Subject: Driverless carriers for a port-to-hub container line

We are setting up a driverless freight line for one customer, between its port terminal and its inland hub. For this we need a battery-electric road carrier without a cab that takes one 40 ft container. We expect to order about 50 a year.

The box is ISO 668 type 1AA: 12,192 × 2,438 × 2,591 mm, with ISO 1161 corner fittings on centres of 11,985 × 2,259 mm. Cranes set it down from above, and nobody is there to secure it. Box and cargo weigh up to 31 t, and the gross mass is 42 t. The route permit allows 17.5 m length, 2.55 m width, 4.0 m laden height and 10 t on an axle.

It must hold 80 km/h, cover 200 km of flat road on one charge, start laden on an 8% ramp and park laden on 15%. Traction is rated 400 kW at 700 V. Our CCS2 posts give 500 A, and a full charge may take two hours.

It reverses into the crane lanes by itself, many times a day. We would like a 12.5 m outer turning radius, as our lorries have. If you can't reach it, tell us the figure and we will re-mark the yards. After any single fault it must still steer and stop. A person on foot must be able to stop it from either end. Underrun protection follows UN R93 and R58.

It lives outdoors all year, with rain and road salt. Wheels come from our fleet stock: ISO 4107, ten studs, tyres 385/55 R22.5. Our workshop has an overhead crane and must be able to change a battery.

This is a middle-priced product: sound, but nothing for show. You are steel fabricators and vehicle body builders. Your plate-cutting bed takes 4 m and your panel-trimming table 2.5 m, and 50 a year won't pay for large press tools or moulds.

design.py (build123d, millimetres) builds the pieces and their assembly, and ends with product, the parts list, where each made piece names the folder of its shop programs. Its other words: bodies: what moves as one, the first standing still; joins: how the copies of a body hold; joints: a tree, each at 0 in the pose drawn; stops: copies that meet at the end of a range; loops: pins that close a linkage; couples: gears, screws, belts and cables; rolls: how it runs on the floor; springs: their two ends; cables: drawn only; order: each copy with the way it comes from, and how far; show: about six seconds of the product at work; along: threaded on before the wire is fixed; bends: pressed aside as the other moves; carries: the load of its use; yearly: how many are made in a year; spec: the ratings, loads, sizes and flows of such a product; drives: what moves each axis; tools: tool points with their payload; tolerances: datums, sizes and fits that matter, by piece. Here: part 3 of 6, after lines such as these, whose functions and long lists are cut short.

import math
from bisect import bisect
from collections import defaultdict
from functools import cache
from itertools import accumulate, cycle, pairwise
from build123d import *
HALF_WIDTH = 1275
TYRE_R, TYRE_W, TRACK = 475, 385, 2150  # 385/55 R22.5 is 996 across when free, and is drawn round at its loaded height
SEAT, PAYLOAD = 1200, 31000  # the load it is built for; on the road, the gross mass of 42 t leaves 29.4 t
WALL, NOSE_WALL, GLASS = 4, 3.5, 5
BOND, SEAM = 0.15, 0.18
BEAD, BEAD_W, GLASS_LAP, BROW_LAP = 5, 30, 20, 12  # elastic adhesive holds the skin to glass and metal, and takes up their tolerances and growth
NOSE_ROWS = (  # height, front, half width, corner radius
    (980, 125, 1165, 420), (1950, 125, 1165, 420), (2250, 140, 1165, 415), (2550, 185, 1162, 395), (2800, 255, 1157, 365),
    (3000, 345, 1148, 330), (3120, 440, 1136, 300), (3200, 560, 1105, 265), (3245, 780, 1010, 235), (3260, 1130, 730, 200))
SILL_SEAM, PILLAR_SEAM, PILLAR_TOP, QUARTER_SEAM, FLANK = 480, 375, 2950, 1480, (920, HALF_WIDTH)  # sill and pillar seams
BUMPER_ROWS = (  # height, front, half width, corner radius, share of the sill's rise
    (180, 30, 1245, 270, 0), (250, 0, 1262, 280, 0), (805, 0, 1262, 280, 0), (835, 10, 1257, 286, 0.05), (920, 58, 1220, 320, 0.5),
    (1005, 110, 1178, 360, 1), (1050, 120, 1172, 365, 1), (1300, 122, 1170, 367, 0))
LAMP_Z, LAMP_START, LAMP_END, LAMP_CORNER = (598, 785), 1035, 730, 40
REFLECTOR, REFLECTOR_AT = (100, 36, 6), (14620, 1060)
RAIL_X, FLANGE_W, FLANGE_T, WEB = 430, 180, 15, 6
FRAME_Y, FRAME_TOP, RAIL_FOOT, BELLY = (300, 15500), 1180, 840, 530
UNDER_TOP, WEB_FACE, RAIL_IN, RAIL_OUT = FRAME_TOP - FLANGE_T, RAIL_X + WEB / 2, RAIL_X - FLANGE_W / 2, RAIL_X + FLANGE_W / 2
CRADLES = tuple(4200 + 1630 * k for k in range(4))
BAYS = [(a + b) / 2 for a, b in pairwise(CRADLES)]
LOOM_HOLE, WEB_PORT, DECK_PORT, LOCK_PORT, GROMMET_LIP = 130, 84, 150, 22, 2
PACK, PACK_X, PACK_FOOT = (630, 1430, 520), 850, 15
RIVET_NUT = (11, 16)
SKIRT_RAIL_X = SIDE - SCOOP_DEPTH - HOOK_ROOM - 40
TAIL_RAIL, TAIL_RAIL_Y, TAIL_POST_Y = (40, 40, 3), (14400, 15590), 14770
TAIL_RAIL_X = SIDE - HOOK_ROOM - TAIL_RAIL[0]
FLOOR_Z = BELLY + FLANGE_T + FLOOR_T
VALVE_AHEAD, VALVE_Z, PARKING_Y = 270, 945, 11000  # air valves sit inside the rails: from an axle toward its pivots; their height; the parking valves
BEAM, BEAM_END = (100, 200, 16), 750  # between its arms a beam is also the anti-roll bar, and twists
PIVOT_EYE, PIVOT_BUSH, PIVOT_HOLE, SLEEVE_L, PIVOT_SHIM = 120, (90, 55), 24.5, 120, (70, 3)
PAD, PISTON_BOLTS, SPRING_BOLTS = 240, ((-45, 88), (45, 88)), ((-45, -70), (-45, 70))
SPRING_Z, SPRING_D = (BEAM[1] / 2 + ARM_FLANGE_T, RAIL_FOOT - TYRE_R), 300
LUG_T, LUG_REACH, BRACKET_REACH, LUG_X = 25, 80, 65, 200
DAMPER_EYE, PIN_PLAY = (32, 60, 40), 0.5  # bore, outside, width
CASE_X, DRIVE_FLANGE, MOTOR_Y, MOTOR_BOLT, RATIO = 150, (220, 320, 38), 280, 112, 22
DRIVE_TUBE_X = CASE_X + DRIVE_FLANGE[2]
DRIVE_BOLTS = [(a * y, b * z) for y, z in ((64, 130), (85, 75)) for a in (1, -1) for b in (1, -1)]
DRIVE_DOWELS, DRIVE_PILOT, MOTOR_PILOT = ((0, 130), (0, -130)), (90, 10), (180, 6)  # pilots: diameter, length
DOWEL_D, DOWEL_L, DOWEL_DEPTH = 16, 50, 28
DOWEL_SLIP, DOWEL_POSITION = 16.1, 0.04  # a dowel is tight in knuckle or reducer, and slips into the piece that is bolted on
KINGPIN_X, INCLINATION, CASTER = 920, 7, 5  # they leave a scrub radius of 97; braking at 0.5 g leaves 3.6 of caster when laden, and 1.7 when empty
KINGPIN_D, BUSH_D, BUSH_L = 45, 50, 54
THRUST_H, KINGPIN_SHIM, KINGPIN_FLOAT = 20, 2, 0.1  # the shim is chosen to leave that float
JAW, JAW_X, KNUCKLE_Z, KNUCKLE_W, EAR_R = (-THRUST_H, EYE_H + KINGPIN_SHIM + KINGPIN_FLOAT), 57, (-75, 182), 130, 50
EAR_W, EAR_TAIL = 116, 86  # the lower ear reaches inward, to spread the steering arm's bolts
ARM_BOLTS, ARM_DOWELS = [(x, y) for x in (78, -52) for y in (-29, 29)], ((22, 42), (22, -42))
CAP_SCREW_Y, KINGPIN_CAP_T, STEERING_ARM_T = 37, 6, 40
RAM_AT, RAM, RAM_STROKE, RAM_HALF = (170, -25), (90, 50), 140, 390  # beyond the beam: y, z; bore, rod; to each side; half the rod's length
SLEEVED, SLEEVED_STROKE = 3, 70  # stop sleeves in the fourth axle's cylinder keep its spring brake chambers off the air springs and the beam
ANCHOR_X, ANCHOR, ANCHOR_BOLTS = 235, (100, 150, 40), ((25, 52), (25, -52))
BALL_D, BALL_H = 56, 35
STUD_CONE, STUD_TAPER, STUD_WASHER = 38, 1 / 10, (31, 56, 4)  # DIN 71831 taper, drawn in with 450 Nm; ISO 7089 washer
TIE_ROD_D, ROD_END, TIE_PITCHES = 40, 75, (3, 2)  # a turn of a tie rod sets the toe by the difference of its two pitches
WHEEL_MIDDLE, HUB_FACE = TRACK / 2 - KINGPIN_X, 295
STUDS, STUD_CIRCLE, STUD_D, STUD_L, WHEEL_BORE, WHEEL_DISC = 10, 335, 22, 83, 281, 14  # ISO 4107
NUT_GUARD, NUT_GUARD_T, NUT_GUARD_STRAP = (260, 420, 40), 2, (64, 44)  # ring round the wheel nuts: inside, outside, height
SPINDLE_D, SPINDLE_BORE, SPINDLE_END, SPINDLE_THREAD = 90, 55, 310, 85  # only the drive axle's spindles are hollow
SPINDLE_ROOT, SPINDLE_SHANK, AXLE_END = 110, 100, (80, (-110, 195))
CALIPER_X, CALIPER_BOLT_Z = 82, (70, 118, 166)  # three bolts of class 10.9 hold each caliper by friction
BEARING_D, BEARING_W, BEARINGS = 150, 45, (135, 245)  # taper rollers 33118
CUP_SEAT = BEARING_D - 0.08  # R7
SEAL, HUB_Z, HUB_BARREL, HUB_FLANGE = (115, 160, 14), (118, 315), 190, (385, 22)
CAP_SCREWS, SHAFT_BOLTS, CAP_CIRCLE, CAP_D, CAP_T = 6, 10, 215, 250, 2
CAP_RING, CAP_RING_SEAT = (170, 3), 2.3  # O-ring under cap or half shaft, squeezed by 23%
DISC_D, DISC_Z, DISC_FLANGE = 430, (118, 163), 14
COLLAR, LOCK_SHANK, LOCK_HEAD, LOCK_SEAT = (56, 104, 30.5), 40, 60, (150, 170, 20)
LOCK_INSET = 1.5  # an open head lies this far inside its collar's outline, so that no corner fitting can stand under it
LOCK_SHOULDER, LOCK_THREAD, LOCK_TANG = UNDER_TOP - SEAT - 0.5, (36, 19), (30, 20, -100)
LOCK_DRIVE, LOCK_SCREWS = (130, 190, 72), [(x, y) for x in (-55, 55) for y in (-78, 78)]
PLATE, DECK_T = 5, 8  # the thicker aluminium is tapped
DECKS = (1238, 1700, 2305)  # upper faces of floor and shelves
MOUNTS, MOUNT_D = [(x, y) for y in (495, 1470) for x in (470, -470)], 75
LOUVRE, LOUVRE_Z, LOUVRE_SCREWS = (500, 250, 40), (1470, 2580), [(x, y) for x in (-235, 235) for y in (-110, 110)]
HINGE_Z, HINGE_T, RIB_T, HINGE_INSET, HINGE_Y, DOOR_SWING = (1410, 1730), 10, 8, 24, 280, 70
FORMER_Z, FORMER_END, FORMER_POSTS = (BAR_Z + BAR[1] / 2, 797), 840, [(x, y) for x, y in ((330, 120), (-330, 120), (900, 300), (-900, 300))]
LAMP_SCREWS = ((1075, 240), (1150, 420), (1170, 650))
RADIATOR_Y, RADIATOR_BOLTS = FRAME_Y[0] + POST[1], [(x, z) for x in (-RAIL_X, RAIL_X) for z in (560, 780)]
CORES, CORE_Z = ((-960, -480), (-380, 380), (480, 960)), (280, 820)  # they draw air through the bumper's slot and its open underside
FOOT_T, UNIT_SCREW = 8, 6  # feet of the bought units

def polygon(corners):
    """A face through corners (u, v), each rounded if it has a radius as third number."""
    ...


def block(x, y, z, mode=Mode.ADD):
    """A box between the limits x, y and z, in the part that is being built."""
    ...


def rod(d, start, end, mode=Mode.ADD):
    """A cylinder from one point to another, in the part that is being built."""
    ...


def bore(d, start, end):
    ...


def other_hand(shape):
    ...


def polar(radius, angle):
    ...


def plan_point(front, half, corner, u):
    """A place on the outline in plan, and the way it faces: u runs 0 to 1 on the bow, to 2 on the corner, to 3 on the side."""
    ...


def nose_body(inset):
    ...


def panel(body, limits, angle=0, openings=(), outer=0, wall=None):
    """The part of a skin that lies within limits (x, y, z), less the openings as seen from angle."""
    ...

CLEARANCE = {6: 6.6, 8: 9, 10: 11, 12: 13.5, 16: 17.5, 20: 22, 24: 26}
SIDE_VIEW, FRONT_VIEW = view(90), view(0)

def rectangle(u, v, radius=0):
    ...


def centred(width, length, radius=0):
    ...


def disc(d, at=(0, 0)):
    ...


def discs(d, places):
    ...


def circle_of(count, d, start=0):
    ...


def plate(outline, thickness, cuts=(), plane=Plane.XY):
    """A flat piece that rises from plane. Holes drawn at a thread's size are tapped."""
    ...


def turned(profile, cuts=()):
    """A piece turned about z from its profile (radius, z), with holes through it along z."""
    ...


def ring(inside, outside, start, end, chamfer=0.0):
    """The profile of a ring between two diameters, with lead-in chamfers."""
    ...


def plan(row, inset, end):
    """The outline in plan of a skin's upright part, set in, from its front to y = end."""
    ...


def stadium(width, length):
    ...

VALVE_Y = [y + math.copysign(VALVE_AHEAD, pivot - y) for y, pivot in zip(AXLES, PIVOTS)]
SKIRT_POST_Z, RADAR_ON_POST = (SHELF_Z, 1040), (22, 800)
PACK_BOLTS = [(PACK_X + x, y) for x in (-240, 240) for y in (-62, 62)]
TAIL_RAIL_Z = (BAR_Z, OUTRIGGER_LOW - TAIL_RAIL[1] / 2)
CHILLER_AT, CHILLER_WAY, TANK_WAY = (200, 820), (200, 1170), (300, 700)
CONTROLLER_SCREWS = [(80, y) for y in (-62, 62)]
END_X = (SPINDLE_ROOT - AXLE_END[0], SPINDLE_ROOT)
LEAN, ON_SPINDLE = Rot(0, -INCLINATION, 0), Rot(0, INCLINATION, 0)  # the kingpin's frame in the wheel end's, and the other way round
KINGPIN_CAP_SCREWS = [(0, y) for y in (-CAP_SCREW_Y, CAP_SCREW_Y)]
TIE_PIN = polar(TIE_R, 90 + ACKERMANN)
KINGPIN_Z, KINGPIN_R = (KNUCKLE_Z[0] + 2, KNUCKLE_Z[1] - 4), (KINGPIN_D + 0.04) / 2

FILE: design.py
KINGPIN = [(0, KINGPIN_Z[0]), (KINGPIN_R - 2, KINGPIN_Z[0]), (KINGPIN_R, KINGPIN_Z[0] + 2), (KINGPIN_R, KINGPIN_Z[1] - 2), (KINGPIN_R - 2, KINGPIN_Z[1]), (0, KINGPIN_Z[1])]
BUSH = ring(KINGPIN_D + 0.18, BUSH_D + 0.08, 0, BUSH_L, 0.6)  # pressed in, its bore closes to 0.06 over the pin


def make_kingpin():
    return turned(KINGPIN)


def make_kingpin_bush():
    return turned(BUSH)


def make_kingpin_cap():
    return plate(disc(2 * EAR_R - 2), KINGPIN_CAP_T, [disc(6), *discs(CLEARANCE[8], KINGPIN_CAP_SCREWS)])


def stud_radius(depth):
    """Of the stud's taper, that far below the steering arm's upper face."""
    return (STUD_CONE - depth * STUD_TAPER) / 2


def steering_arm_blank():
    (x, y), ear, nose, tip = TIE_PIN, EAR_W / 2, 100, 42
    outline = polygon([(nose, -ear, 15), (nose, ear, 25), (x + tip + 8, 130, 60), (x + tip, y + tip, 38), (x - tip, y + tip, 38), (x - tip - 6, 110, 60), (-EAR_TAIL, ear, 35), (-EAR_TAIL, -ear, 35)])
    return plate(outline, STEERING_ARM_T, [disc(6), *discs(DOWEL_SLIP, ARM_DOWELS), *discs(CLEARANCE[24], ARM_BOLTS)], Plane.XY.offset(-STEERING_ARM_T / 2))


@cache
def make_steering_arm_left():
    with BuildPart() as part:
        add(steering_arm_blank())
        with Locations(TIE_PIN):
            Cone(stud_radius(STEERING_ARM_T), stud_radius(0), STEERING_ARM_T, mode=Mode.SUBTRACT)
    return part.part


def make_steering_arm_right():
    return other_hand(make_steering_arm_left())


# A damper's pin is screwed through its plate down to its shoulder, and locked by a thin nut behind.
DAMPER_PIN_L, PIN_HEAD, PIN_TAIL, PIN_FLATS = DAMPER_EYE[2] + 2 * PIN_PLAY, 14, 15, 50
PIN_TIP = -LUG_T - PIN_TAIL
DAMPER_PIN = [(0, PIN_TIP), (10, PIN_TIP), (12, PIN_TIP + 2), (12, -5), (10, -5), (10, 0), (DAMPER_EYE[0] / 2, 0), (DAMPER_EYE[0] / 2, DAMPER_PIN_L), (0, DAMPER_PIN_L)]


def make_damper_pin():
    with BuildPart() as part:
        revolve(Plane.XZ * polygon(DAMPER_PIN), Axis.Z)
        extrude(Pos(0, 0, DAMPER_PIN_L) * hexagon(PIN_FLATS), amount=PIN_HEAD)
    return part.part


OUTER_BALL, INNER_BALL = Vector(*TIE_PIN, KNUCKLE_Z[0] + BALL_H), Vector(RAM_HALF + BALL_H, *RAM_AT)  # about the kingpin, and about the axle
TIE_SPAN = ((Pos(KINGPIN_X, 0) * LEAN * Pos(OUTER_BALL)).position - INNER_BALL).length
TIE_ROD_L, TIE_THREAD = round(TIE_SPAN - 2 * ROD_END - 30), 60


def make_tie_rod():
    with BuildPart() as part:
        rod(TIE_ROD_D, (0, 0, -TIE_ROD_L / 2), (0, 0, TIE_ROD_L / 2))
        for end in (1, -1):
            bore(24, (0, 0, end * TIE_ROD_L / 2), (0, 0, end * (TIE_ROD_L / 2 - TIE_THREAD)))
    return part.part


# ---- Wheel ends, about z
STUD_SPOTS, CAP_SPOTS, SHAFT_SPOTS = circle_of(STUDS, STUD_CIRCLE, 18), circle_of(CAP_SCREWS, CAP_CIRCLE), circle_of(SHAFT_BOLTS, CAP_CIRCLE)
NUT_FACE = BEARINGS[1] + BEARING_W
SPINDLE_NOSE = [(SEAL[0] / 2, BEARINGS[0] - 1), (SEAL[0] / 2 - 1, BEARINGS[0]), (SPINDLE_D / 2, BEARINGS[0], 2), (SPINDLE_D / 2, NUT_FACE - 7), (SPINDLE_D / 2 - 1, NUT_FACE - 6),
                (SPINDLE_THREAD / 2 - 1.5, NUT_FACE - 6), (SPINDLE_THREAD / 2 - 1.5, NUT_FACE - 2), (SPINDLE_THREAD / 2, NUT_FACE - 2), (SPINDLE_THREAD / 2, SPINDLE_END - 1.5),
                (SPINDLE_THREAD / 2 - 1.5, SPINDLE_END)]  # from the seal's land to the thread
ROOT_FILLET = 4
STUB_ROOT = [(SEAL[0] / 2 + ROOT_FILLET, SPINDLE_ROOT), (SEAL[0] / 2, SPINDLE_ROOT, ROOT_FILLET)]
SHANK_R, SHANK_END = (SPINDLE_SHANK + 0.06) / 2, END_X[0] + 10  # a drive spindle is pressed in, and welded round its collar and its inner end
SPINDLE_TAIL = [(SHANK_R - 2, SHANK_END), (SHANK_R, SHANK_END + 2), (SHANK_R, SPINDLE_ROOT), (SEAL[0] / 2, SPINDLE_ROOT)]
SPACER = ring(SPINDLE_D + 0.15, 105, BEARINGS[0] + BEARING_W, BEARINGS[1], 1)  # faced to suit each hub, for 0.05 of end play
HUB_SHOULDER = 136
RING_R, RING_Z = CAP_RING[0] / 2 + CAP_RING[1], HUB_Z[1] - CAP_RING_SEAT
HUB_OUTER_BORE = [(RING_R + 0.5, HUB_Z[1]), (RING_R, HUB_Z[1] - 0.5), (RING_R, RING_Z), (BEARING_D / 2 + 1, RING_Z), (CUP_SEAT / 2, RING_Z - 1),
                  (CUP_SEAT / 2, BEARINGS[1]), (HUB_SHOULDER / 2, BEARINGS[1])]
HUB_INNER_BORE = [(SEAL[1] / 2 + 1, HUB_Z[0]), (SEAL[1] / 2, HUB_Z[0] + 1), (SEAL[1] / 2, HUB_Z[0] + SEAL[2]), (BEARING_D / 2 + 1, HUB_Z[0] + SEAL[2]),
                  (CUP_SEAT / 2, HUB_Z[0] + SEAL[2] + 1), (CUP_SEAT / 2, BEARINGS[0] + BEARING_W), (HUB_SHOULDER / 2, BEARINGS[0] + BEARING_W)]
HUB_BACK = [(HUB_BARREL / 2 - 1, HUB_Z[0]), (HUB_BARREL / 2, HUB_Z[0] + 1), (HUB_BARREL / 2, HUB_FACE - HUB_FLANGE[1] - 4), (HUB_BARREL / 2 + 4, HUB_FACE - HUB_FLANGE[1]),
            (HUB_FLANGE[0] / 2, HUB_FACE - HUB_FLANGE[1])]
HUB_FRONT = [(WHEEL_BORE / 2 - 2.1, HUB_Z[1]), (WHEEL_BORE / 2 - 0.1, HUB_Z[1] - 2), (WHEEL_BORE / 2 - 0.1, HUB_FACE), (HUB_FLANGE[0] / 2, HUB_FACE)]
CAP_THREADS, SHAFT_THREADS = (CAP_SPOTS, 12, 26), (SHAFT_SPOTS, 16, 30)  # places, size, depth


def make_spindle():
    return turned([(SPINDLE_BORE / 2, SHANK_END), *SPINDLE_TAIL, *SPINDLE_NOSE, (SPINDLE_BORE / 2, SPINDLE_END)])


def make_bearing_spacer():
    return turned(SPACER)


def hub(places, d, depth):
    with BuildPart() as part:
        revolve(Plane.XZ * polygon(HUB_BACK + HUB_FRONT[::-1] + HUB_OUTER_BORE + HUB_INNER_BORE[::-1]), Axis.Z)
        extrude(discs(STUD_D, STUD_SPOTS), amount=HUB_Z[1], mode=Mode.SUBTRACT)
        extrude([Pos(0, 0, HUB_Z[1] - depth) * hole for hole in discs(d, places)], amount=depth, mode=Mode.SUBTRACT)
    return part.part


def make_hub():
    return hub(*CAP_THREADS)


def make_drive_hub():
    return hub(*SHAFT_THREADS)


CAP_H, CAP_CROWN, CAP_BEND = 36, (52, 76), 8


def cap_line(inside):
    """The hub cap's inner or outer face, from its crown (z = 0) to its rim."""
    lean = math.atan2(CAP_H, CAP_CROWN[1] - CAP_CROWN[0])
    out, shift = (0, 0) if inside else (CAP_T, CAP_T * math.tan(lean / 2))
    return [(0, -out), (CAP_CROWN[0] + shift, -out, CAP_BEND + out), (CAP_CROWN[1] + shift, CAP_H - out, CAP_BEND - out), (CAP_D / 2, CAP_H - out)]


def make_hub_cap():
    return turned(cap_line(True) + cap_line(False)[::-1], discs(CLEARANCE[12], CAP_SPOTS))


# ---- Twistlock
LOCK_PIN = [(0, LOCK_TANG[2]), (LOCK_TANG[0] / 2 - 1, LOCK_TANG[2]), (LOCK_TANG[0] / 2, LOCK_TANG[2] + 1), (LOCK_TANG[0] / 2, LOCK_SHOULDER - LOCK_THREAD[1]),
            (LOCK_THREAD[0] / 2 - 1, LOCK_SHOULDER - LOCK_THREAD[1]), (LOCK_THREAD[0] / 2, LOCK_SHOULDER - LOCK_THREAD[1] + 1), (LOCK_THREAD[0] / 2, LOCK_SHOULDER - 3),
            (LOCK_THREAD[0] / 2 - 1.2, LOCK_SHOULDER - 3), (LOCK_THREAD[0] / 2 - 1.2, LOCK_SHOULDER), (LOCK_SHANK / 2, LOCK_SHOULDER), (LOCK_SHANK / 2, COLLAR[2]),
            (COLLAR[1] / 2, COLLAR[2]), (COLLAR[1] / 2, COLLAR[2] + 20), (14, COLLAR[2] + LOCK_HEAD), (0, COLLAR[2] + LOCK_HEAD)]
TANG_TOP = LOCK_SHOULDER - LOCK_THREAD[1] - 6


def lock_head_outline():
    return Rot(0, 0, 90) * stadium(*(size - 2 * LOCK_INSET for size in COLLAR[:2]))


def make_lock_pin():
    with BuildPart() as part:
        revolve(Plane.XZ * polygon(LOCK_PIN), Axis.Z)
        extrude(lock_head_outline(), amount=-2 * LOCK_TANG[2], both=True, mode=Mode.INTERSECT)
        for side in (1, -1):
            block((-20, 20), (side * LOCK_TANG[1] / 2, side * 20), (LOCK_TANG[2], TANG_TOP), Mode.SUBTRACT)
    return part.part

def make_lock_seat():
    with BuildPart() as part:
        extrude(centred(*LOCK_SEAT[:2]), amount=-LOCK_SEAT[2])
        extrude(stadium(*COLLAR[:2]), amount=COLLAR[2])
        bore(LOCK_SHANK + 0.5, (0, 0, -LOCK_SEAT[2]), (0, 0, COLLAR[2]))
    return part.part


# ---- Bought: fasteners. Bolts are of class 10.9, and go into tapped holes with locking compound
HEXAGON = {6: (10, 4), 8: (13, 5.3), 10: (16, 6.4), 12: (18, 7.5), 16: (24, 10), 20: (30, 12.5), 24: (36, 15)}  # across flats, head height


def hexagon(flats):
    return polygon(circle_of(6, flats / math.cos(math.radians(30))))


def make_bolt(d, length):
    with BuildPart() as part:
        extrude(hexagon(HEXAGON[d][0]), amount=HEXAGON[d][1])
        rod(d, (0, 0, 0), (0, 0, -length))
    return part.part


def make_screw(d, length, head, height, key):
    with BuildPart() as part:
        rod(head, (0, 0, 0), (0, 0, height))
        fillet(part.edges().sort_by(Axis.Z)[-1], min(height / 2, (head - 1.2 * key) / 3))
        rod(d, (0, 0, 0), (0, 0, -length))
        extrude(Pos(0, 0, height * 0.4) * hexagon(key), amount=height, mode=Mode.SUBTRACT)
    return part.part


def make_nut(d, flats, height):
    return plate(hexagon(flats), height, [disc(d)])


def make_dowel():
    return turned([(0, 0), (DOWEL_D / 2 - 1.6, 0), (DOWEL_D / 2, 1.6), (DOWEL_D / 2, DOWEL_L - 1.6), (DOWEL_D / 2 - 1.6, DOWEL_L), (0, DOWEL_L)])


def make_shim(inside, outside, thickness):
    return turned(ring(inside, outside, 0, thickness))


def make_rivet_nut():
    return turned(ring(8, RIVET_NUT[0], -RIVET_NUT[1], 0))


def make_grommet(hole, wall):
    """Its groove takes a wall that rises from z = 0."""
    r, lip = hole / 2, GROMMET_LIP
    return turned([(r - 5, 0), (r - 4, -lip), (r + lip, -lip), (r + lip, 0), (r, 0), (r, wall), (r + lip, wall), (r + lip, wall + lip), (r - 4, wall + lip), (r - 5, wall)])


def make_cap_ring():
    with BuildPart() as part:
        Torus(sum(CAP_RING) / 2, CAP_RING[1] / 2)
    return part.part


def make_grease_nipple():
    with BuildPart() as part:
        extrude(hexagon(7), amount=3)
        revolve(Plane.XZ * polygon([(0, -5.5), (3, -5.5), (3, 3), (2.4, 5), (3.25, 7.5), (2, 10.5), (0, 10.5)]), Axis.Z)
        bore(1.5, (0, 0, -5.5), (0, 0, 10.5))
    return part.part


def make_wheel_stud():
    return turned([(0, -10), (16, -10), (16, 0), (STUD_D / 2, 0), (STUD_D / 2, STUD_L), (0, STUD_L)])


def make_wheel_nut():
    with BuildPart() as part:
        rod(45, (0, 0, 0), (0, 0, 7))
        extrude(hexagon(32), amount=27)
        bore(STUD_D, (0, 0, 0), (0, 0, 27))
    return part.part


def make_spindle_nut():
    return turned(ring(SPINDLE_THREAD, 110, 0, 16), [Rot(0, 0, angle) * Pos(55, 0) * centred(7, 8) for angle in range(0, 360, 90)])


def make_hinge_pin():
    with BuildPart() as part:
        revolve(Plane.XZ * polygon([(0, -HINGE_T), (4, -HINGE_T), (4, 0), (5, 0), (5, RIB_T + 0.5), (8, RIB_T + 0.5), (8, RIB_T + 7.5), (0, RIB_T + 7.5)]), Axis.Z)
        extrude(Pos(0, 0, RIB_T + 3) * hexagon(5), amount=5, mode=Mode.SUBTRACT)
    return part.part


def make_gland():
    with BuildPart() as part:
        extrude(hexagon(15), amount=3.5)
        revolve(Plane.XZ * polygon([(0, -8), (6, -8), (6, 5.5), (8.35, 5.5), (8.35, 16), (7.95, 18), (6, 22), (0, 22)]), Axis.Z)
        bore(6.5, (0, 0, -8), (0, 0, 22))
    return part.part


# ---- Bought: wheels, bearings, brakes
def make_tyre():
    half = [(286, 149), (298, 149), (304, 166), (385, TYRE_W / 2 + 3, 170), (TYRE_R, 170, 32)]
    half += [point for groove in (112, 40) for point in ((TYRE_R, groove + 7), (TYRE_R - 13, groove + 4), (TYRE_R - 13, groove - 4), (TYRE_R, groove - 7))]
    inside = [(448, 150), (385, 172), (318, 150), (286, 128)]
    points = lambda line, side: [(r, WHEEL_MIDDLE + side * z, *rest) for r, z, *rest in line]
    return turned(points(half, 1) + points(half, -1)[::-1] + points(inside, -1)[::-1] + points(inside, 1))


def make_wheel():
    inner, outer, face = WHEEL_MIDDLE - 149, WHEEL_MIDDLE + 149, HUB_FACE + WHEEL_DISC
    well = (WHEEL_MIDDLE - 55, WHEEL_MIDDLE + 70)
    profile = [(WHEEL_BORE / 2, HUB_FACE), (206, HUB_FACE, 15), (254, well[1]), (254, well[0]), (278, well[0] - 30), (278, inner), (290, inner - 12), (298, inner - 12), (298, inner), (286, inner),
               (286, well[0] - 26), (262, well[0] + 4), (262, well[1] + 10), (286, well[1] + 40), (286, outer), (298, outer), (298, outer + 12), (290, outer + 12), (278, outer),
               (278, well[1] + 44), (260, well[1] + 21), (213, face, 28), (WHEEL_BORE / 2, face)]
    with BuildPart() as part:
        revolve(Plane.XZ * polygon(profile), Axis.Z)
        holes = discs(26, STUD_SPOTS) + [Rot(0, 0, 36 * k) * Pos(234, 0) * stadium(26, 54) for k in range(STUDS)]
        extrude([Pos(0, 0, well[1] + 5) * hole for hole in holes], amount=100, mode=Mode.SUBTRACT)
    return part.part


def make_nut_guard():
    (inside, outside, high), sheet, (span, wide) = NUT_GUARD, NUT_GUARD_T, NUT_GUARD_STRAP
    a, b, skirt = inside / 2, outside / 2, 24
    with BuildPart() as part:
        revolve(Plane.XZ * polygon([(a, high - 12), (a, high, 4), (b, high, 10), (b, high - skirt), (b - sheet, high - skirt), (b - sheet, high - sheet, 10 - sheet),
                                    (a + sheet, high - sheet, 4 - sheet), (a + sheet, high - 12)]), Axis.Z)
        for x, y in STUD_SPOTS[::STUDS // 2]:
            strap = SIDE_VIEW * (rectangle((-span / 2, span / 2), (0, high - sheet)) - rectangle((sheet - span / 2, span / 2 - sheet), (sheet, high)))
            extrude(Pos(x, y) * Rot(0, 0, math.degrees(math.atan2(y, x))) * strap, amount=wide / 2, both=True)
        extrude([Pos(0, 0, sheet) * hole for hole in discs(56, STUD_SPOTS)], amount=high, mode=Mode.SUBTRACT)
        extrude(discs(STUD_D + 1, STUD_SPOTS), amount=sheet, mode=Mode.SUBTRACT)
    return part.part


def make_bearing_cup():
    return turned([(66, 0), (BEARING_D / 2, 0), (BEARING_D / 2, 35), (72, 35)])


def make_bearing_cone():
    return turned([(SPINDLE_D / 2, 0), (65.96, 0), (71.96, 35), (60, 39), (60, BEARING_W), (SPINDLE_D / 2, BEARING_W, 2.5)])


def make_hub_seal():
    return turned(ring(SEAL[0], SEAL[1], 0, SEAL[2]))


def make_thrust_race():
    return turned(ring(KINGPIN_D + 0.04, 88, THRUST_H / 2, THRUST_H))


def make_thrust_housing():
    return turned(ring(KINGPIN_D + 1, 90, 0, THRUST_H / 2))


def make_brake_disc():
    (inner, outer), back = DISC_Z, HUB_FACE - HUB_FLANGE[1]
    profile = [(114, inner), (DISC_D / 2, inner), (DISC_D / 2, outer), (125, outer), (125, back - DISC_FLANGE), (190, back - DISC_FLANGE), (190, back), (100, back),
               (100, back - DISC_FLANGE), (114, back - DISC_FLANGE)]
    with BuildPart() as part:
        revolve(Plane.XZ * polygon(profile), Axis.Z)
        extrude([Pos(0, 0, outer + 1) * hole for hole in discs(STUD_D + 0.5, STUD_SPOTS)], amount=200, mode=Mode.SUBTRACT)
        extrude([Rot(0, 0, 15 * k) * Pos(170, 0, inner + 15) * centred(130, 20) for k in range(24)], amount=15, mode=Mode.SUBTRACT)
    return part.part


CALIPER_FOOT, CALIPER_HOLE = 25, 24.3  # its close holes locate it
CHAMBER, CHAMBER_FACE, CHAMBER_BAND, NIPPLE = (-165, 205), -45, 12, 14  # the chamber's axis passes the knuckle, and its face lies inboard of the rim
SERVICE_CHAMBER = (160, 140, {"sensor": 18, "service": 100})  # type 20: diameter, length, and its ports from its face
SPRING_CHAMBER = (190, 230, {"sensor": 18, "service": 100, "spring": 145})  # type 20/24


def chamber_port(chamber, name):
    d, _, ports = chamber
    return CHAMBER_FACE - ports[name], CHAMBER[0], CHAMBER[1] + d / 2 + NIPPLE


def caliper(chamber):
    half, (inner, outer), back, (d, length, ports) = KNUCKLE_W / 2, DISC_Z, CALIPER_X - 30, chamber
    sector = polygon([polar(r, angle) for r, angles in ((132, (162, 131, 100)), (247, range(100, 163, 6))) for angle in angles])
    can = [(0, 0), (d / 2, 0, 8), (d / 2, 55), ((d + CHAMBER_BAND) / 2, 55), ((d + CHAMBER_BAND) / 2, 70), (d / 2, 70), (d / 2, length, 20), (0, length)]
    lever = SIDE_VIEW.offset(back) * disc(70, polar(205, math.degrees(math.atan2(*CHAMBER[::-1]))))
    with BuildPart() as part:
        extrude(SIDE_VIEW.offset(back) * sector, amount=outer + 38 - back, dir=(1, 0, 0))
        block((back, SPINDLE_ROOT), (-half - CALIPER_FOOT, -half), (CALIPER_BOLT_Z[0] - 28, CALIPER_BOLT_Z[-1] + 28))
        extrude(lever, amount=back - CHAMBER_FACE, dir=(-1, 0, 0))
        rod(120, (CHAMBER_FACE, *CHAMBER), (CHAMBER_FACE + 15, *CHAMBER))
        add(Location(Plane((CHAMBER_FACE, *CHAMBER), z_dir=(-1, 0, 0))) * turned(can))
        for name in ports:
            x, y, z = chamber_port(chamber, name)
            rod(14 if name == "sensor" else 24, (x, *CHAMBER), (x, y, z))
        block((0, SPINDLE_ROOT + 2), (-half, 0), (0, 300), Mode.SUBTRACT)
        bore(DISC_D + 8, (inner - 1, 0, 0), (outer + 1, 0, 0))
        for z in CALIPER_BOLT_Z:
            bore(54, (CALIPER_X, -half - CALIPER_FOOT, z), (CALIPER_X, -300, z))
            bore(CALIPER_HOLE, (CALIPER_X, -half, z), (CALIPER_X, -half - CALIPER_FOOT, z))
    return part.part


@cache
def make_caliper_left():
    return caliper(SERVICE_CHAMBER)


@cache
def make_spring_caliper_left():
    return caliper(SPRING_CHAMBER)


def make_caliper_right():
    return other_hand(make_caliper_left())


def make_spring_caliper_right():
    return other_hand(make_spring_caliper_left())


# ---- Bought: suspension and steering
def make_pivot_bush():
    return turned(ring(PIVOT_BUSH[1] + 0.1, PIVOT_BUSH[0], 1 - SLEEVE_L / 2, SLEEVE_L / 2 - 1))


def make_pivot_sleeve():
    return turned(ring(PIVOT_HOLE, PIVOT_BUSH[1], -SLEEVE_L / 2, SLEEVE_L / 2, 1))


SPRING_PLATE, PISTON_H = 22, 70


def make_spring_plate():
    with BuildPart() as part:
        rod(240, (0, 0, 0), (0, 0, -SPRING_PLATE))
        extrude(discs(12, SPRING_BOLTS), amount=-SPRING_PLATE + 2, mode=Mode.SUBTRACT)
    return part.part


def make_spring_piston():
    with BuildPart() as part:
        revolve(Plane.XZ * polygon([(0, 0), (115, 0), (115, 28), (100, 40), (100, PISTON_H), (0, PISTON_H)]), Axis.Z)
        extrude(discs(12, PISTON_BOLTS), amount=24, mode=Mode.SUBTRACT)
    return part.part


BELLOWS_H = SPRING_Z[1] - SPRING_Z[0] - SPRING_PLATE - PISTON_H


def make_spring_bellows():
    r, top = SPRING_D / 2, BELLOWS_H
    return turned([(88, 0), (r, 0, 45), (r, top, 45), (88, top), (88, top - 6), (r - 32, top - 6), (r - 6, top - 32), (r - 6, 32), (r - 32, 6), (88, 6)])


def damper_eye():
    """A bushed eye about x at the origin, with its neck along z, in the part that is being built."""
    inside, outside, width = DAMPER_EYE
    rod(outside, (-width / 2, 0, 0), (width / 2, 0, 0))
    rod(30, (0, 0, 20), (0, 0, 90))
    bore(inside + 0.1, (-width / 2, 0, 0), (width / 2, 0, 0))


def make_damper_tube():
    with BuildPart() as part:
        damper_eye()
        revolve(Plane.XZ * polygon([(0, 70), (28, 70), (28, 470), (11.05, 470), (11.05, 150), (0, 150)]), Axis.Z)
    return part.part


def make_damper_rod():
    with BuildPart() as part:
        damper_eye()
        revolve(Plane.XZ * polygon([(0, 70), (34, 70), (34, 400), (31, 400), (31, 90), (11, 90), (11, 540), (0, 540)]), Axis.Z)
    return part.part


PISTON_L, GLAND_L, RAM_FOOT, VALVE_TOP, RAM_THREAD = 50, 55, 25, 115, 45
ANCHOR_FACE = BEAM[0] / 2 + ANCHOR[2]


def steering_cylinder(stroke):
    """Its rod runs through both ends; the ends of the stroke stop the knuckles."""
    room, free, foot = RAM_STROKE + PISTON_L / 2, stroke + PISTON_L / 2, ANCHOR_FACE - RAM_AT[0]
    with BuildPart() as part:
        rod(RAM[0] + 15, (-room, 0, 0), (room, 0, 0))
        block((-70, 70), (-35, 35), (45, VALVE_TOP))
        rod(14, (-room, 0, 58), (room, 0, 58))
        for sign in (1, -1):
            block((sign * room, sign * (room + GLAND_L)), (foot, 55), (-55, 68))
            block((sign * room, sign * (ANCHOR_X + ANCHOR[0] / 2)), (foot, foot + RAM_FOOT), (-ANCHOR[1] / 2, ANCHOR[1] / 2))
            for x, z in ANCHOR_BOLTS:
                bore(CLEARANCE[20], (sign * (ANCHOR_X + x), foot, z), (sign * (ANCHOR_X + x), foot + RAM_FOOT, z))
        bore(RAM[0] + 0.1, (-free, 0, 0), (free, 0, 0))
        bore(RAM[1] + 0.1, (-RAM_HALF, 0, 0), (RAM_HALF, 0, 0))
    return part.part


def make_steering_cylinder():
    return steering_cylinder(RAM_STROKE)


def make_sleeved_cylinder():
    return steering_cylinder(SLEEVED_STROKE)


def make_steering_ram():
    with BuildPart() as part:
        rod(RAM[1], (-RAM_HALF, 0, 0), (RAM_HALF, 0, 0))
        rod(RAM[0], (-PISTON_L / 2, 0, 0), (PISTON_L / 2, 0, 0))
        for sign in (1, -1):
            bore(30, (sign * RAM_HALF, 0, 0), (sign * (RAM_HALF - RAM_THREAD), 0, 0))
    return part.part


STUD_NECK, STUD_SEATED = 8, STEERING_ARM_T - 2  # its taper begins above the arm, and ends inside it
STUD_THREAD = (-BALL_H - STUD_SEATED, -BALL_H - STEERING_ARM_T - STUD_WASHER[2] - 30)


def ball_stud(shank):
    """A ball at the origin on a neck."""
    with BuildPart() as part:
        Sphere(BALL_D / 2)
        revolve(Plane.XZ * polygon([(0, 0), (17, 0), *shank, (0, shank[-1][1])]), Axis.Z)
    return part.part


def make_ball_stud():
    """A nut on a hard washer draws its taper into the steering arm."""
    taper = [(stud_radius(depth), -BALL_H - depth) for depth in (-STUD_NECK / 2, STUD_SEATED)]
    return ball_stud([(17, STUD_NECK - BALL_H), *taper, (15, STUD_THREAD[0]), (15, STUD_THREAD[1])])


def make_axial_stud():
    return ball_stud([(17, STUD_NECK - BALL_H, 3), (30, STUD_NECK - BALL_H), (30, -BALL_H), (15, -BALL_H), (15, 5 - BALL_H - RAM_THREAD)])


ROD_END_THREAD = (ROD_END - 5, ROD_END + 60)


def ball_socket(way):
    """A socket that is open downward, with its threaded shank along that way."""
    with BuildPart() as part:
        revolve(Plane.XZ * polygon([(0, -12), (38, -12, 5), (38, 38, 18), (0, 38)]), Axis.Z)
        rod(36, Vector(way) * 30, Vector(way) * ROD_END_THREAD[0])
        rod(24, Vector(way) * 30, Vector(way) * ROD_END_THREAD[1])
        block((-20, 80), (-20, 20), (-12, -20), Mode.SUBTRACT)
        Sphere(BALL_D / 2 + 0.05, mode=Mode.SUBTRACT)
    return part.part


def make_rod_end():
    return ball_socket((1, 0, 0))


def make_fine_rod_end():
    return ball_socket((0, 0, 1))


MAGNET = (12, 3)  # on the kingpin's end, magnetised across


def make_sensor_magnet():
    return plate(disc(MAGNET[0]), MAGNET[1])


def make_angle_sensor():
    with BuildPart() as part:
        extrude(disc(2 * EAR_R - 2) - discs(CLEARANCE[8], KINGPIN_CAP_SCREWS), amount=KINGPIN_CAP_T)
        rod(50, (0, 0, 0), (0, 0, 26))
        block((-45, -20), (-8, 8), (8, 22))
        rod(6.5, (36, 0, 0), (36, 0, 16))
    return part.part


# ---- Bought: drive
def spline(d, play=0):
    """Twelve straight teeth on a shaft of diameter d."""
    return polygon([polar(d / 2 + play - sunk, 30 * k + turn) for k in range(12) for turn, sunk in ((-10, 3), (-5, 0), (5, 0), (10, 3))])


GEAR_X, GEAR_R, JOURNALS, SHAFT_D, ROTOR_SHAFT = (20, 95), (170, MOTOR_Y - 170.5), (75, 60), 52, 40
MOTOR_BOLTS = [(MOTOR_Y + y * MOTOR_BOLT, z * MOTOR_BOLT) for y in (1, -1) for z in (1, -1)]
MOTOR_L, MOTOR_FLANGE, CASE_THREAD = 330, 15, 38


def make_reducer_case():
    outline = polygon([(-195, -195, 190), (60, -195, 190), (170, -138, 60), (MOTOR_Y + 138, -138, 25), (MOTOR_Y + 138, 138, 25), (170, 138, 60), (60, 195, 190), (-195, 195, 190)])
    with BuildPart() as part:
        extrude(SIDE_VIEW * outline, amount=CASE_X, both=True)
        extrude(SIDE_VIEW * Face(outline.outer_wire().offset_2d(12)), amount=12, both=True)
        for side in (1, -1):
            inner, outer = side * (GEAR_X[0] - 0.5), side * (GEAR_X[1] + 0.5)
            face = SIDE_VIEW.offset(side * CASE_X)
            extrude(face * disc(DRIVE_PILOT[0] - 0.04), amount=DRIVE_PILOT[1], dir=(side, 0, 0))
            chamfer(part.edges().sort_by(Axis.X)[-1 if side > 0 else 0], 1)
            extrude(face * disc(MOTOR_PILOT[0], (MOTOR_Y, 0)), amount=MOTOR_PILOT[1] + 1, dir=(-side, 0, 0), mode=Mode.SUBTRACT)
            for y, radius, journal in zip((0, MOTOR_Y), GEAR_R, JOURNALS):
                bore(2 * radius + 6, (inner, y, 0), (outer, y, 0))
                bore(journal + 0.1, (outer, y, 0), (side * DRIVE_TUBE_X, y, 0))
            for d, spots, depth in ((20, DRIVE_BOLTS, CASE_THREAD), (12, MOTOR_BOLTS, CASE_THREAD), (DOWEL_D, DRIVE_DOWELS, DOWEL_DEPTH)):
                extrude([face * hole for hole in discs(d, spots)], amount=depth, dir=(-side, 0, 0), mode=Mode.SUBTRACT)
    return part.part


def reducer_gear(radius, journal, shaft):
    with BuildPart() as part:
        rod(2 * radius, (0, 0, GEAR_X[0]), (0, 0, GEAR_X[1]))
        rod(journal, (0, 0, GEAR_X[1]), (0, 0, CASE_X - MOTOR_PILOT[1] - 3))
        extrude(Pos(0, 0, 50) * spline(shaft, 0.05), amount=CASE_X, mode=Mode.SUBTRACT)
    return part.part


def make_reducer_output():
    return reducer_gear(GEAR_R[0], JOURNALS[0], SHAFT_D)


def make_reducer_input():
    return reducer_gear(GEAR_R[1], JOURNALS[1], ROTOR_SHAFT)


SHAFT_FLANGE = 12


def make_half_shaft():
    face = KINGPIN_X + HUB_Z[1]
    with BuildPart() as part:
        extrude(Pos(0, 0, 50) * spline(SHAFT_D), amount=110)
        revolve(Plane.XZ * polygon([(0, 160), (SHAFT_D / 2, 160), (SHAFT_D / 2, face), (CAP_D / 2, face), (CAP_D / 2, face + SHAFT_FLANGE), (76, face + SHAFT_FLANGE),
                                    (52, face + CAP_H, 10), (0, face + CAP_H)]), Axis.Z)
        extrude([Pos(0, 0, face) * hole for hole in discs(CLEARANCE[16], SHAFT_SPOTS)], amount=SHAFT_FLANGE, mode=Mode.SUBTRACT)
    return part.part


def make_motor_stator():
    corners, pilot, length = [(y - MOTOR_Y, z) for y, z in MOTOR_BOLTS], (MOTOR_PILOT[0] - 0.04) / 2, MOTOR_PILOT[1]
    ribs = [point for z in range(50, 290, 40) for point in ((124, z), (130, z + 4), (130, z + 16), (124, z + 20))]
    with BuildPart() as part:
        revolve(Plane.XZ * polygon([(20.05, -length), (pilot - 1, -length), (pilot, 1 - length), (pilot, 0), (124, 0), *ribs, (124, MOTOR_L - 20), (70, MOTOR_L), (0, MOTOR_L),
                                    (0, MOTOR_L - 20), (20.05, MOTOR_L - 20), (20.05, 270.5), (86, 270.5), (86, 49.5), (20.05, 49.5)]), Axis.Z)
        extrude(centred(270, 270, 22) - disc(200) - discs(CLEARANCE[12], corners), amount=MOTOR_FLANGE)
        block((-70, 70), (110, 175), (MOTOR_L / 2 - 75, MOTOR_L / 2 + 75))
    return part.part


def make_motor_rotor():
    with BuildPart() as part:
        extrude(spline(ROTOR_SHAFT), amount=CASE_X - 50, dir=(0, 0, -1))
        rod(ROTOR_SHAFT, (0, 0, 0), (0, 0, MOTOR_L - 25))
        rod(170, (0, 0, 50), (0, 0, 270))
    return part.part


LOCK_WHEEL_Z = (LOCK_TANG[2] - 3, TANG_TOP - 2)


def make_lock_drive():
    top = UNDER_TOP - SEAT
    with BuildPart() as part:
        extrude(Pos(0, 0, top) * (centred(*LOCK_DRIVE[:2], 12) - discs(CLEARANCE[8], LOCK_SCREWS)), amount=LOCK_DRIVE[2], dir=(0, 0, -1))
        bore(70, (0, 0, top), (0, 0, LOCK_WHEEL_Z[1]))
        bore(90.2, (0, 0, LOCK_WHEEL_Z[0] - 0.2), (0, 0, LOCK_WHEEL_Z[1] + 0.2))
    return part.part


def make_lock_wheel():
    socket = disc(LOCK_TANG[0] + 0.3) & centred(40, LOCK_TANG[1] + 0.2)
    return plate(disc(90), LOCK_WHEEL_Z[1] - LOCK_WHEEL_Z[0], [socket], Plane.XY.offset(LOCK_WHEEL_Z[0]))


# ---- Bought units. Each stands on its feet at z = 0 and looks toward -y
UNITS = {  # width, length, height, and how many screws
    "Air tank": (206, 600, 226, 2), "Compressor": (300, 480, 340, 4), "Steering pump": (200, 420, 300, 4),
    "Brake modulator": (170, 130, 100, 2), "Levelling valve": (170, 110, 70, 2), "Parking valve": (170, 110, 70, 2),
    "Accumulator": (170, 170, 380, 2), "Chiller": (500, 400, 330, 4), "Expansion tank": (200, 220, 190, 2), "Earth bar": (300, 25, 30, 2),
    "Distribution box": (560, 380, 200, 4), "Inverter": (300, 400, 130, 4), "Converter": (280, 260, 100, 2),
    "Supply battery": (175, 350, 190, 2), "Fuse box": (480, 160, 80, 2), "Computer": (300, 340, 100, 4), "Vehicle controller": (200, 160, 50, 2),
    "Lidar": (130, 110, 80, 2), "Radar": (90, 30, 80, 2), "Camera": (40, 50, 40, 2), "Horn": (110, 70, 110, 2),
    "Rear lidar": (130, 80, 90, 2), "Rear radar": (90, 80, 30, 2), "Rear camera": (40, 40, 50, 2), "Tail lamp": (380, 130, 45, 2), "Charging inlet": (150, 110, 60, 2)}
UNITS["Side radar"] = UNITS["Rear radar"]
ON_WALL = ("Rear lidar", "Rear radar", "Side radar", "Rear camera", "Tail lamp", "Charging inlet")  # these look along z, away from their feet
AIR_PORTS = ("left", "tank", "right")
VALVE_PLUGS = {"Brake modulator": ("supply", "first bus", "second bus", "stop", "left", "right", "Levelling valve", "Parking valve"),
               "Levelling valve": ("left", "modulator", "right"), "Parking valve": ("modulator",)}  # left and right are a wheel's speed or its ride height
SIDEWAYS = ("Lidar", "Radar", "Camera", "Horn", "Earth bar", *VALVE_PLUGS, *ON_WALL)  # their feet lie left and right
TAIL_POST = Pos(TAIL_RAIL_X - SKIRT_RAIL_X, 0, TAIL_RAIL_Z[1] + TAIL_RAIL[1] / 2 - SKIRT_POST_Z[1])  # from a cradle's skirt post to the one between the tail rails


def on_tail(x, z):
    return Location(Plane((x, FRAME_Y[1] + DECK_T, z), x_dir=(1, 0, 0), z_dir=(0, 1, 0)))


def on_deck(level, x, y, turn=0):
    return Pos(x, y, DECKS[level]) * Rot(0, 0, turn)


def on_post(y, turn, shift):
    return Pos(0, y) * Rot(0, 0, turn) * shift * Location(Plane((SKIRT_RAIL_X, *RADAR_ON_POST), x_dir=(0, 0, 1), z_dir=(1, 0, 0)))


def on_rail(sign, y):
    return Location(Plane((sign * (RAIL_X - WEB / 2), y, VALVE_Z), x_dir=(0, sign, 0), z_dir=(-sign, 0, 0)))


STATIONS = {  # the plate that carries them: unit and place
    "bay 0": [("Air tank", Pos(x, BAYS[0] + y, FLOOR_Z)) for y in (-370, 370) for x in (-220, 0, 220)],
    "bay 1": [("Compressor", Pos(-140, BAYS[1] - 420, FLOOR_Z)), *[("Steering pump", Pos(200, BAYS[1] + y, FLOOR_Z)) for y in (-420, 380)],
              *[("Accumulator", Pos(x, BAYS[1] - 20, FLOOR_Z)) for x in (60, 245)]],
    "bay 2": [("Distribution box", Pos(0, BAYS[2] - 460, FLOOR_Z)), *[("Converter", Pos(x, BAYS[2] - 30, FLOOR_Z)) for x in (165, -165)],
              *[("Inverter", Pos(x, BAYS[2] + 430, FLOOR_Z)) for x in (165, -165)]],
    "rails": [*[(name, on_rail(sign, y)) for name, sign in (("Brake modulator", -1), ("Levelling valve", 1)) for y in VALVE_Y],
              *[("Parking valve", on_rail(sign, PARKING_Y)) for sign in (1, -1)]],
    "former": [*[("Radar", Pos(x, y, FORMER_Z[0] + DECK_T) * Rot(0, 0, turn)) for x, y, turn in ((90, 60, 0), (-90, 60, 0), (920, 170, 25), (-920, 170, -25))],
               ("Horn", Pos(520, 110, FORMER_Z[0] + DECK_T))],
    "deck 0": [*[("Supply battery", on_deck(0, x, 1730, 90)) for x in (-620, 0, 620)], ("Fuse box", on_deck(0, 200, 1380)), ("Chiller", on_deck(0, *CHILLER_AT))],
    "deck 1": [*[("Computer", on_deck(1, x, 1000)) for x in (80, 520)], *[("Vehicle controller", on_deck(1, x, 650)) for x in (-480, -200)],
               *[("Expansion tank", on_deck(1, 660, y, 90)) for y in (450, 680)]],
    "deck 2": [("Lidar", on_deck(2, 0, 360)), *[("Lidar", on_deck(2, side * 1090, 790, side * 90)) for side in (1, -1)],
               *[("Camera", on_deck(2, x, 345)) for x in (-450, 200, 450)], *[("Camera", on_deck(2, side * 1105, 650, side * 90)) for side in (1, -1)]],
    "posts": [("Side radar", on_post(y, turn, shift)) for turn in (0, 180) for y, shift in ((CRADLES[0], Pos()), (CRADLES[-1], Pos()), (TAIL_POST_Y, TAIL_POST))],
    "tail wall": [*[("Tail lamp", on_tail(x, 860)) for x in (930, -930)], ("Charging inlet", on_tail(0, 1000)),
                  ("Rear lidar", on_tail(0, 745)), *[("Rear radar", on_tail(x, 700)) for x in (560, -560)], ("Rear camera", on_tail(250, 745))]}
for bay, middle in enumerate(BAYS):
    STATIONS[f"bay {bay}"].append(("Earth bar", Pos(0, middle + 725, FLOOR_Z)))


def unit_screws(name):
    (width, length, _, count), d = UNITS[name], UNIT_SCREW
    if name in SIDEWAYS:
        return [(side * (width / 2 + 2 * d), 0) for side in (1, -1)]
    return [(x, side * (length / 2 + 2.5 * d)) for side in (1, -1) for x in ((0,) if count == 2 else (width / 2 - 25, 25 - width / 2))]


def unit_holes(station):
    """The tapped holes in the plate of that station."""
    spots = [(place * Pos(*screw)).position for name, place in STATIONS[station] for screw in unit_screws(name)]
    return [disc(UNIT_SCREW, (at.X, at.Z if station == "tail wall" else at.Y)) for at in spots]


def housing(name, height=None, fins=0):
    """A unit's case on its feet, in the part that is being built; fins cool its lid."""
    (width, length, high, _), d = UNITS[name], UNIT_SCREW
    feet = centred(width + 7 * d, min(length, 30), 5) if name in SIDEWAYS else centred(width, length + 8 * d, 8)
    extrude(feet - discs(CLEARANCE[d], unit_screws(name)), amount=FOOT_T, dir=(0, 0, 1))
    extrude(centred(width, length, min(width, length) / 12), amount=height or high)
    if fins:
        pitch = (width - 30) / fins
        extrude([Pos(pitch * (k - (fins - 1) / 2), 0, high) * centred(pitch / 2, length - 90) for k in range(fins)], amount=-10, mode=Mode.SUBTRACT)
    return width, length, high


def make_air_tank():
    with BuildPart() as part:
        width, length, high = housing("Air tank", FOOT_T)
        r, middle = width / 2, high - width / 2
        for y in (-180, 180):
            block((-70, 70), (y - 15, y + 15), (FOOT_T, middle))
        revolve(Pos(0, 0, middle) * polygon([(0, -length / 2), (r, -length / 2, 70), (r, length / 2, 70), (0, length / 2)]), Axis((0, 0, middle), (0, 1, 0)))
        rod(30, (0, 0, middle), (0, 0, high + 15))
    return part.part


DRYER = (95, -120)
DRYER_PORTS = [(DRYER[0] + x, DRYER[1] + y) for x, y in circle_of(6, 72)]  # of its protection valve, one for each tank


def make_compressor():
    with BuildPart() as part:
        _, length, high = housing("Compressor", 30)
        rod(200, (-40, -length / 2, 125), (-40, 20, 125))
        block((-130, 60), (20, length / 2 - 10), (30, 230))
        for y in (75, 175):
            rod(90, (-40, y, 230), (-40, y, high))
        rod(110, (*DRYER, 30), (*DRYER, high - 40))
        extrude([Pos(0, 0, high - 40) * port for port in discs(24, DRYER_PORTS)], amount=SOCKET)
    return part.part


def make_steering_pump():
    with BuildPart() as part:
        _, length, high = housing("Steering pump", 30)
        rod(170, (0, -length / 2, 110), (0, 40, 110))
        block((-80, 80), (40, length / 2 - 10), (30, 170))
        rod(150, (0, 120, 170), (0, 120, high))
    return part.part


def make_accumulator():
    with BuildPart() as part:
        width, _, high = housing("Accumulator", 40)
        revolve(Plane.XZ * polygon([(0, 40), (40, 40), (width / 2 - 5, 70, 40), (width / 2 - 5, high - 30, 60), (20, high - 30), (20, high), (0, high)]), Axis.Z)
    return part.part


EARTH_STUDS = 10


def make_earth_bar():
    with BuildPart() as part:
        high = housing("Earth bar")[2]
        for x in socket_row("Earth bar", EARTH_STUDS):
            rod(8, (x, 0, high), (x, 0, high + SOCKET))
            extrude(Pos(x, 0, high) * hexagon(HEXAGON[8][0]), amount=9)
    return part.part


VALVE_ROW = 30


def valve(name):
    """Its air ports lie in a row below its plugs."""
    with BuildPart() as part:
        high = housing(name)[2]
        for ports, y, d in ((AIR_PORTS, VALVE_ROW, 26), (VALVE_PLUGS[name], -VALVE_ROW, 14)):
            extrude([Pos(x, y, high) * disc(d) for x in socket_row(name, len(ports))], amount=SOCKET)
    return part.part


def make_brake_modulator():
    return valve("Brake modulator")


def make_levelling_valve():
    return valve("Levelling valve")


def make_parking_valve():
    return valve("Parking valve")


def cased(name, fins, sockets, d):
    """A closed unit with a row of sockets on the rear edge of its lid."""
    with BuildPart() as part:
        _, length, high = housing(name, fins=fins)
        for x in socket_row(name, sockets):
            rod(d, (x, length / 2 - 24, high), (x, length / 2 - 24, high + SOCKET))
    return part.part


SOCKET = 20


def socket_row(name, count):
    return [(UNITS[name][0] - 30) * ((k + 0.5) / count - 0.5) for k in range(count)]


BOX_SOCKETS, FUSE_SOCKETS, CHILLER_SOCKETS, CHILLER_SOCKET_Z = 18, 22, 9, 270
CHILLER_TOP = [(100 + x, y - 120) for x, y in circle_of(4, 70, 45)]  # for each loop a filling and a bleeding port
CHILLER_BRANCHES = [(TANK_WAY[0] - CHILLER_AT[0] + x, TANK_WAY[1] - CHILLER_AT[1] + y) for x, y in (polar(56, angle) for angle in (150, 110, 30, 70))]  # feed and return of each computer
COLD_PLATE_Z, COLD_HOSE = (40, 80), 12  # a computer's inlet and outlet
TANK_PORTS = ((-50, 35, 16), (50, 160, 8))  # filling and bleeding line: x, z, diameter


def make_distribution_box():
    return cased("Distribution box", 0, BOX_SOCKETS, 28)


def make_chiller():
    """Its sockets lie in its back, so that its hoses only fall."""
    with BuildPart() as part:
        _, length, high = housing("Chiller")
        for x in socket_row("Chiller", CHILLER_SOCKETS):
            rod(30, (x, 0, CHILLER_SOCKET_Z), (x, length / 2 + SOCKET, CHILLER_SOCKET_Z))
        extrude([Pos(0, 0, high) * port for port in discs(20, CHILLER_TOP) + discs(COLD_HOSE + 4, CHILLER_BRANCHES)], amount=SOCKET)
    return part.part


def make_expansion_tank():
    with BuildPart() as part:
        _, length, high = housing("Expansion tank")
        fillet(part.edges().group_by(Axis.Z)[-1], 15)
        rod(60, (0, -50, high), (0, -50, high + 25))
        for x, z, d in TANK_PORTS:
            rod(d + 4, (x, 0, z), (x, length / 2 + SOCKET, z))
    return part.part


def make_inverter():
    return cased("Inverter", 8, 6, 34)


def make_converter():
    return cased("Converter", 10, 3, 30)


def make_supply_battery():
    return cased("Supply battery", 0, 2, 18)


def make_fuse_box():
    return cased("Fuse box", 0, FUSE_SOCKETS, 16)


def make_computer():
    """Coolant runs through its cold plate."""
    with BuildPart() as part:
        add(cased("Computer", 14, 8, 16))
        for z in COLD_PLATE_Z:
            rod(COLD_HOSE + 4, (0, 0, z), (0, -UNITS["Computer"][1] / 2 - SOCKET, z))
    return part.part


def make_vehicle_controller():
    return cased("Vehicle controller", 8, 4, 20)


def make_lidar():
    with BuildPart() as part:
        width, length, high = housing("Lidar")
        block((15 - width / 2, width / 2 - 15), (-length / 2, 3 - length / 2), (20, high - 12), Mode.SUBTRACT)
    return part.part


def make_radar():
    with BuildPart() as part:
        housing("Radar")
    return part.part


def make_camera():
    with BuildPart() as part:
        _, length, high = housing("Camera")
        rod(24, (0, 0, high / 2 + 2), (0, -length / 2 - 14, high / 2 + 2))
    return part.part


def make_horn():
    with BuildPart() as part:
        _, length, high = housing("Horn")
        bore(80, (0, -length / 2, high / 2), (0, 20 - length / 2, high / 2))
    return part.part


def make_rear_lidar():
    with BuildPart() as part:
        width, length, high = housing("Rear lidar")
        extrude(Pos(0, 0, high) * centred(width - 30, length - 30), amount=-3, mode=Mode.SUBTRACT)
    return part.part


def make_rear_radar():
    with BuildPart() as part:
        housing("Rear radar")
    return part.part


def make_rear_camera():
    with BuildPart() as part:
        high = housing("Rear camera")[2]
        rod(24, (0, 0, high), (0, 0, high + 14))
    return part.part


def make_tail_lamp():
    with BuildPart() as part:
        high = housing("Tail lamp")[2]
        extrude([Pos(x, 0, high) * centred(105, 105, 15) for x in (-120, 0, 120)], amount=5)
    return part.part


FLAP_T, FLAP_W, FLAP_PIN, FLAP_SWING = 4, 80, 5, 90  # its thickness, the width of its knuckle
FLAP_AXIS = (-UNITS["Charging inlet"][1] / 2 - 8, UNITS["Charging inlet"][2] + FLAP_T / 2)


def make_charging_inlet():
    y, z = FLAP_AXIS
    with BuildPart() as part:
        _, length, high = housing("Charging inlet")
        extrude([Pos(-28, 0, high) * disc(64), Pos(36, 0, high) * stadium(36, 70)], amount=-30, mode=Mode.SUBTRACT)
        for side in (1, -1):
            block((side * (FLAP_W / 2 + 0.3), side * (FLAP_W / 2 + 10)), (y - 6, -length / 2), (z - 22, z + 6))
        rod(FLAP_PIN, (-FLAP_W / 2 - 1, y, z), (FLAP_W / 2 + 1, y, z))
        block((-FLAP_W / 2, FLAP_W / 2), (y + FLAP_T / 2, -length / 2), (z - 22, z - 7))  # the open flap's tail lies on this
    return part.part

def make_inlet_flap():
    (width, length, high, _), (y, z) = UNITS["Charging inlet"], FLAP_AXIS
    with BuildPart() as part:
        extrude(Pos(0, 0, high) * centred(width, length - 1, 9), amount=FLAP_T)
        block((-FLAP_W / 2, FLAP_W / 2), (y - 14, 0), (high, high + FLAP_T))
        block((-20, 20), (0, length / 2 + 12), (high, high + FLAP_T))
        rod(12, (-FLAP_W / 2, y, z), (FLAP_W / 2, y, z))
        bore(FLAP_PIN + 0.2, (-FLAP_W / 2, y, z), (FLAP_W / 2, y, z))
    return part.part


def make_safety_controller():
    with BuildPart() as part:
        extrude(centred(80, 140, 4) - discs(3.4, [(0, y) for _, y in CONTROLLER_SCREWS]), amount=2, dir=(0, 0, 1))
        extrude(centred(80, 100, 4), amount=40)
    return part.part


PACK_SOCKET = (-230, 200 + (CRADLES[0] - BAYS[0]))


def make_battery_pack():
    width, length, height = PACK
    span = CRADLES[1] - CRADLES[0] - 2 * PACK_BOLTS[1][1]
    holes = [(x - PACK_X, side * span / 2) for x, _ in PACK_BOLTS[::2] for side in (1, -1)]
    with BuildPart() as part:
        extrude(centred(width, span + 50, 15) - discs(CLEARANCE[12], holes), amount=PACK_FOOT, dir=(0, 0, 1))
        extrude(centred(width - 16, length, 25), amount=height)
        extrude([Pos(0, 0, z) * centred(width, length + 16, 30) for z in (height / 2, height - 40)], amount=12)
        extrude([Pos(0, y, height) * centred(width - 200, 200, 30) for y in (-390, -130, 130, 390)], amount=6)
        for x, y in ((PACK_SOCKET[0], PACK_SOCKET[1]), (PACK_SOCKET[0], -PACK_SOCKET[1])):
            rod(50, (x, y, height), (x, y, height + 30))
    return part.part


def make_radiator():
    fans = [(low + (k + 0.5) * (high - low) / count, 0, sum(CORE_Z) / 2) for (low, high), count in zip(CORES, (1, 2, 1)) for k in range(count)]
    with BuildPart() as part:
        extrude(FRONT_VIEW * (rectangle((CORES[0][1] - 10, CORES[2][0] + 10), (520, CORE_Z[1])) - discs(CLEARANCE[8], RADIATOR_BOLTS)), amount=FOOT_T, dir=(0, 1, 0))
        for core in CORES:
            block(core, (0, 110), CORE_Z)
        for x, _, z in fans:
            rod(350, (x, 110, z), (x, 170, z))
            bore(330, (x, 130, z), (x, 170, z))
            rod(110, (x, 130, z), (x, 190, z))
            extrude([Pos(x, 135, z) * Rot(0, 360 / 7 * k, 0) * FRONT_VIEW.location * Pos(100, 0) * centred(110, 44) for k in range(7)], amount=15, dir=(0, 1, 0))
    return part.part


def make_louvre():
    """Its blades fall outward, toward +y."""
    width, height, depth = LOUVRE
    slots = [polygon([(y, 0), (y + 14, 0), (y + 44, depth), (y + 30, depth)]) for y in range(-96, 50, 24)]
    with BuildPart() as part:
        extrude(centred(width, height, 8), amount=depth)
        extrude([SIDE_VIEW * slot for slot in slots], amount=width / 2 - 30, both=True, mode=Mode.SUBTRACT)
        extrude(discs(6, LOUVRE_SCREWS), amount=18, mode=Mode.SUBTRACT)
    return part.part


def make_reflector():
    return plate(centred(*REFLECTOR[:2], 8), REFLECTOR[2], plane=SIDE_VIEW.offset(-REFLECTOR[2] / 2))


def make_nose_mount():
    height = DECKS[0] - DECK_T - FRAME_TOP
    r = MOUNT_D / 2
    return turned([(6, 0), (r, 0), (r, 4), (r - 5, height / 2), (r, height - 4), (r, height), (6, height), (6, height - 18), (0, height - 18), (0, 18), (6, 18)])


def lamp_outline(outer, inner, margin):
    row = BUMPER_ROWS[1]
    return (plan(row, outer, FORMER_END) - plan(row, inner, FORMER_END + 1)) & rectangle((LAMP_START - margin, HALF_WIDTH), (0, LAMP_END + margin))


@cache
def make_headlamp_left():
    (low, high), front = LAMP_Z, WALL + BOND + 4
    with BuildPart() as part:
        extrude(Pos(0, 0, low - 10) * lamp_outline(front, 150, 25), amount=high - low + 20, dir=(0, 0, 1))
        extrude(Pos(0, 0, low + 14) * lamp_outline(0, 50, -14), amount=high - low - 28, dir=(0, 0, 1), mode=Mode.SUBTRACT)
        extrude([Pos(0, 0, FORMER_Z[0] + DECK_T) * leg for leg in discs(26, LAMP_SCREWS)], amount=low - FORMER_Z[0] - DECK_T)
        extrude([Pos(0, 0, FORMER_Z[0] + DECK_T) * hole for hole in discs(6, LAMP_SCREWS)], amount=16, mode=Mode.SUBTRACT)
        for u in (1.2, 1.5, 1.85):
            place, out = plan_point(*BUMPER_ROWS[1][1:4], u)
            middle = place + Vector(0, 0, (low + high) / 2)
            rod(84, middle - out * 60, middle - out * 24)
    return part.part


@cache
def make_headlamp_lens_left():
    low, high = LAMP_Z
    return plate(lamp_outline(WALL + BOND, WALL + BOND + 4, 25), high - low + 20, plane=Plane.XY.offset(low - 10))


def make_headlamp_right():
    return other_hand(make_headlamp_left())


def make_headlamp_lens_right():
    return other_hand(make_headlamp_lens_left())


def make_light_strip():
    return panel(nose_body, ((-455, 455), (0, PILLAR_SEAM), (1232, 1260)), outer=NOSE_WALL, wall=BEAD)


def side_fitting(outline, at, height, lens=0):
    """A fitting on the nose's left side, with a back that follows the skin."""
    base = Plane((NOSE_ROWS[0][2], *at), x_dir=(0, 1, 0), z_dir=(1, 0, 0))
    with BuildPart() as part:
        extrude(base * outline, amount=height, taper=6)
        if lens:
            extrude(base * disc(lens), amount=height + 4)
        add(nose_body(-BOND), mode=Mode.SUBTRACT)
    return part.part
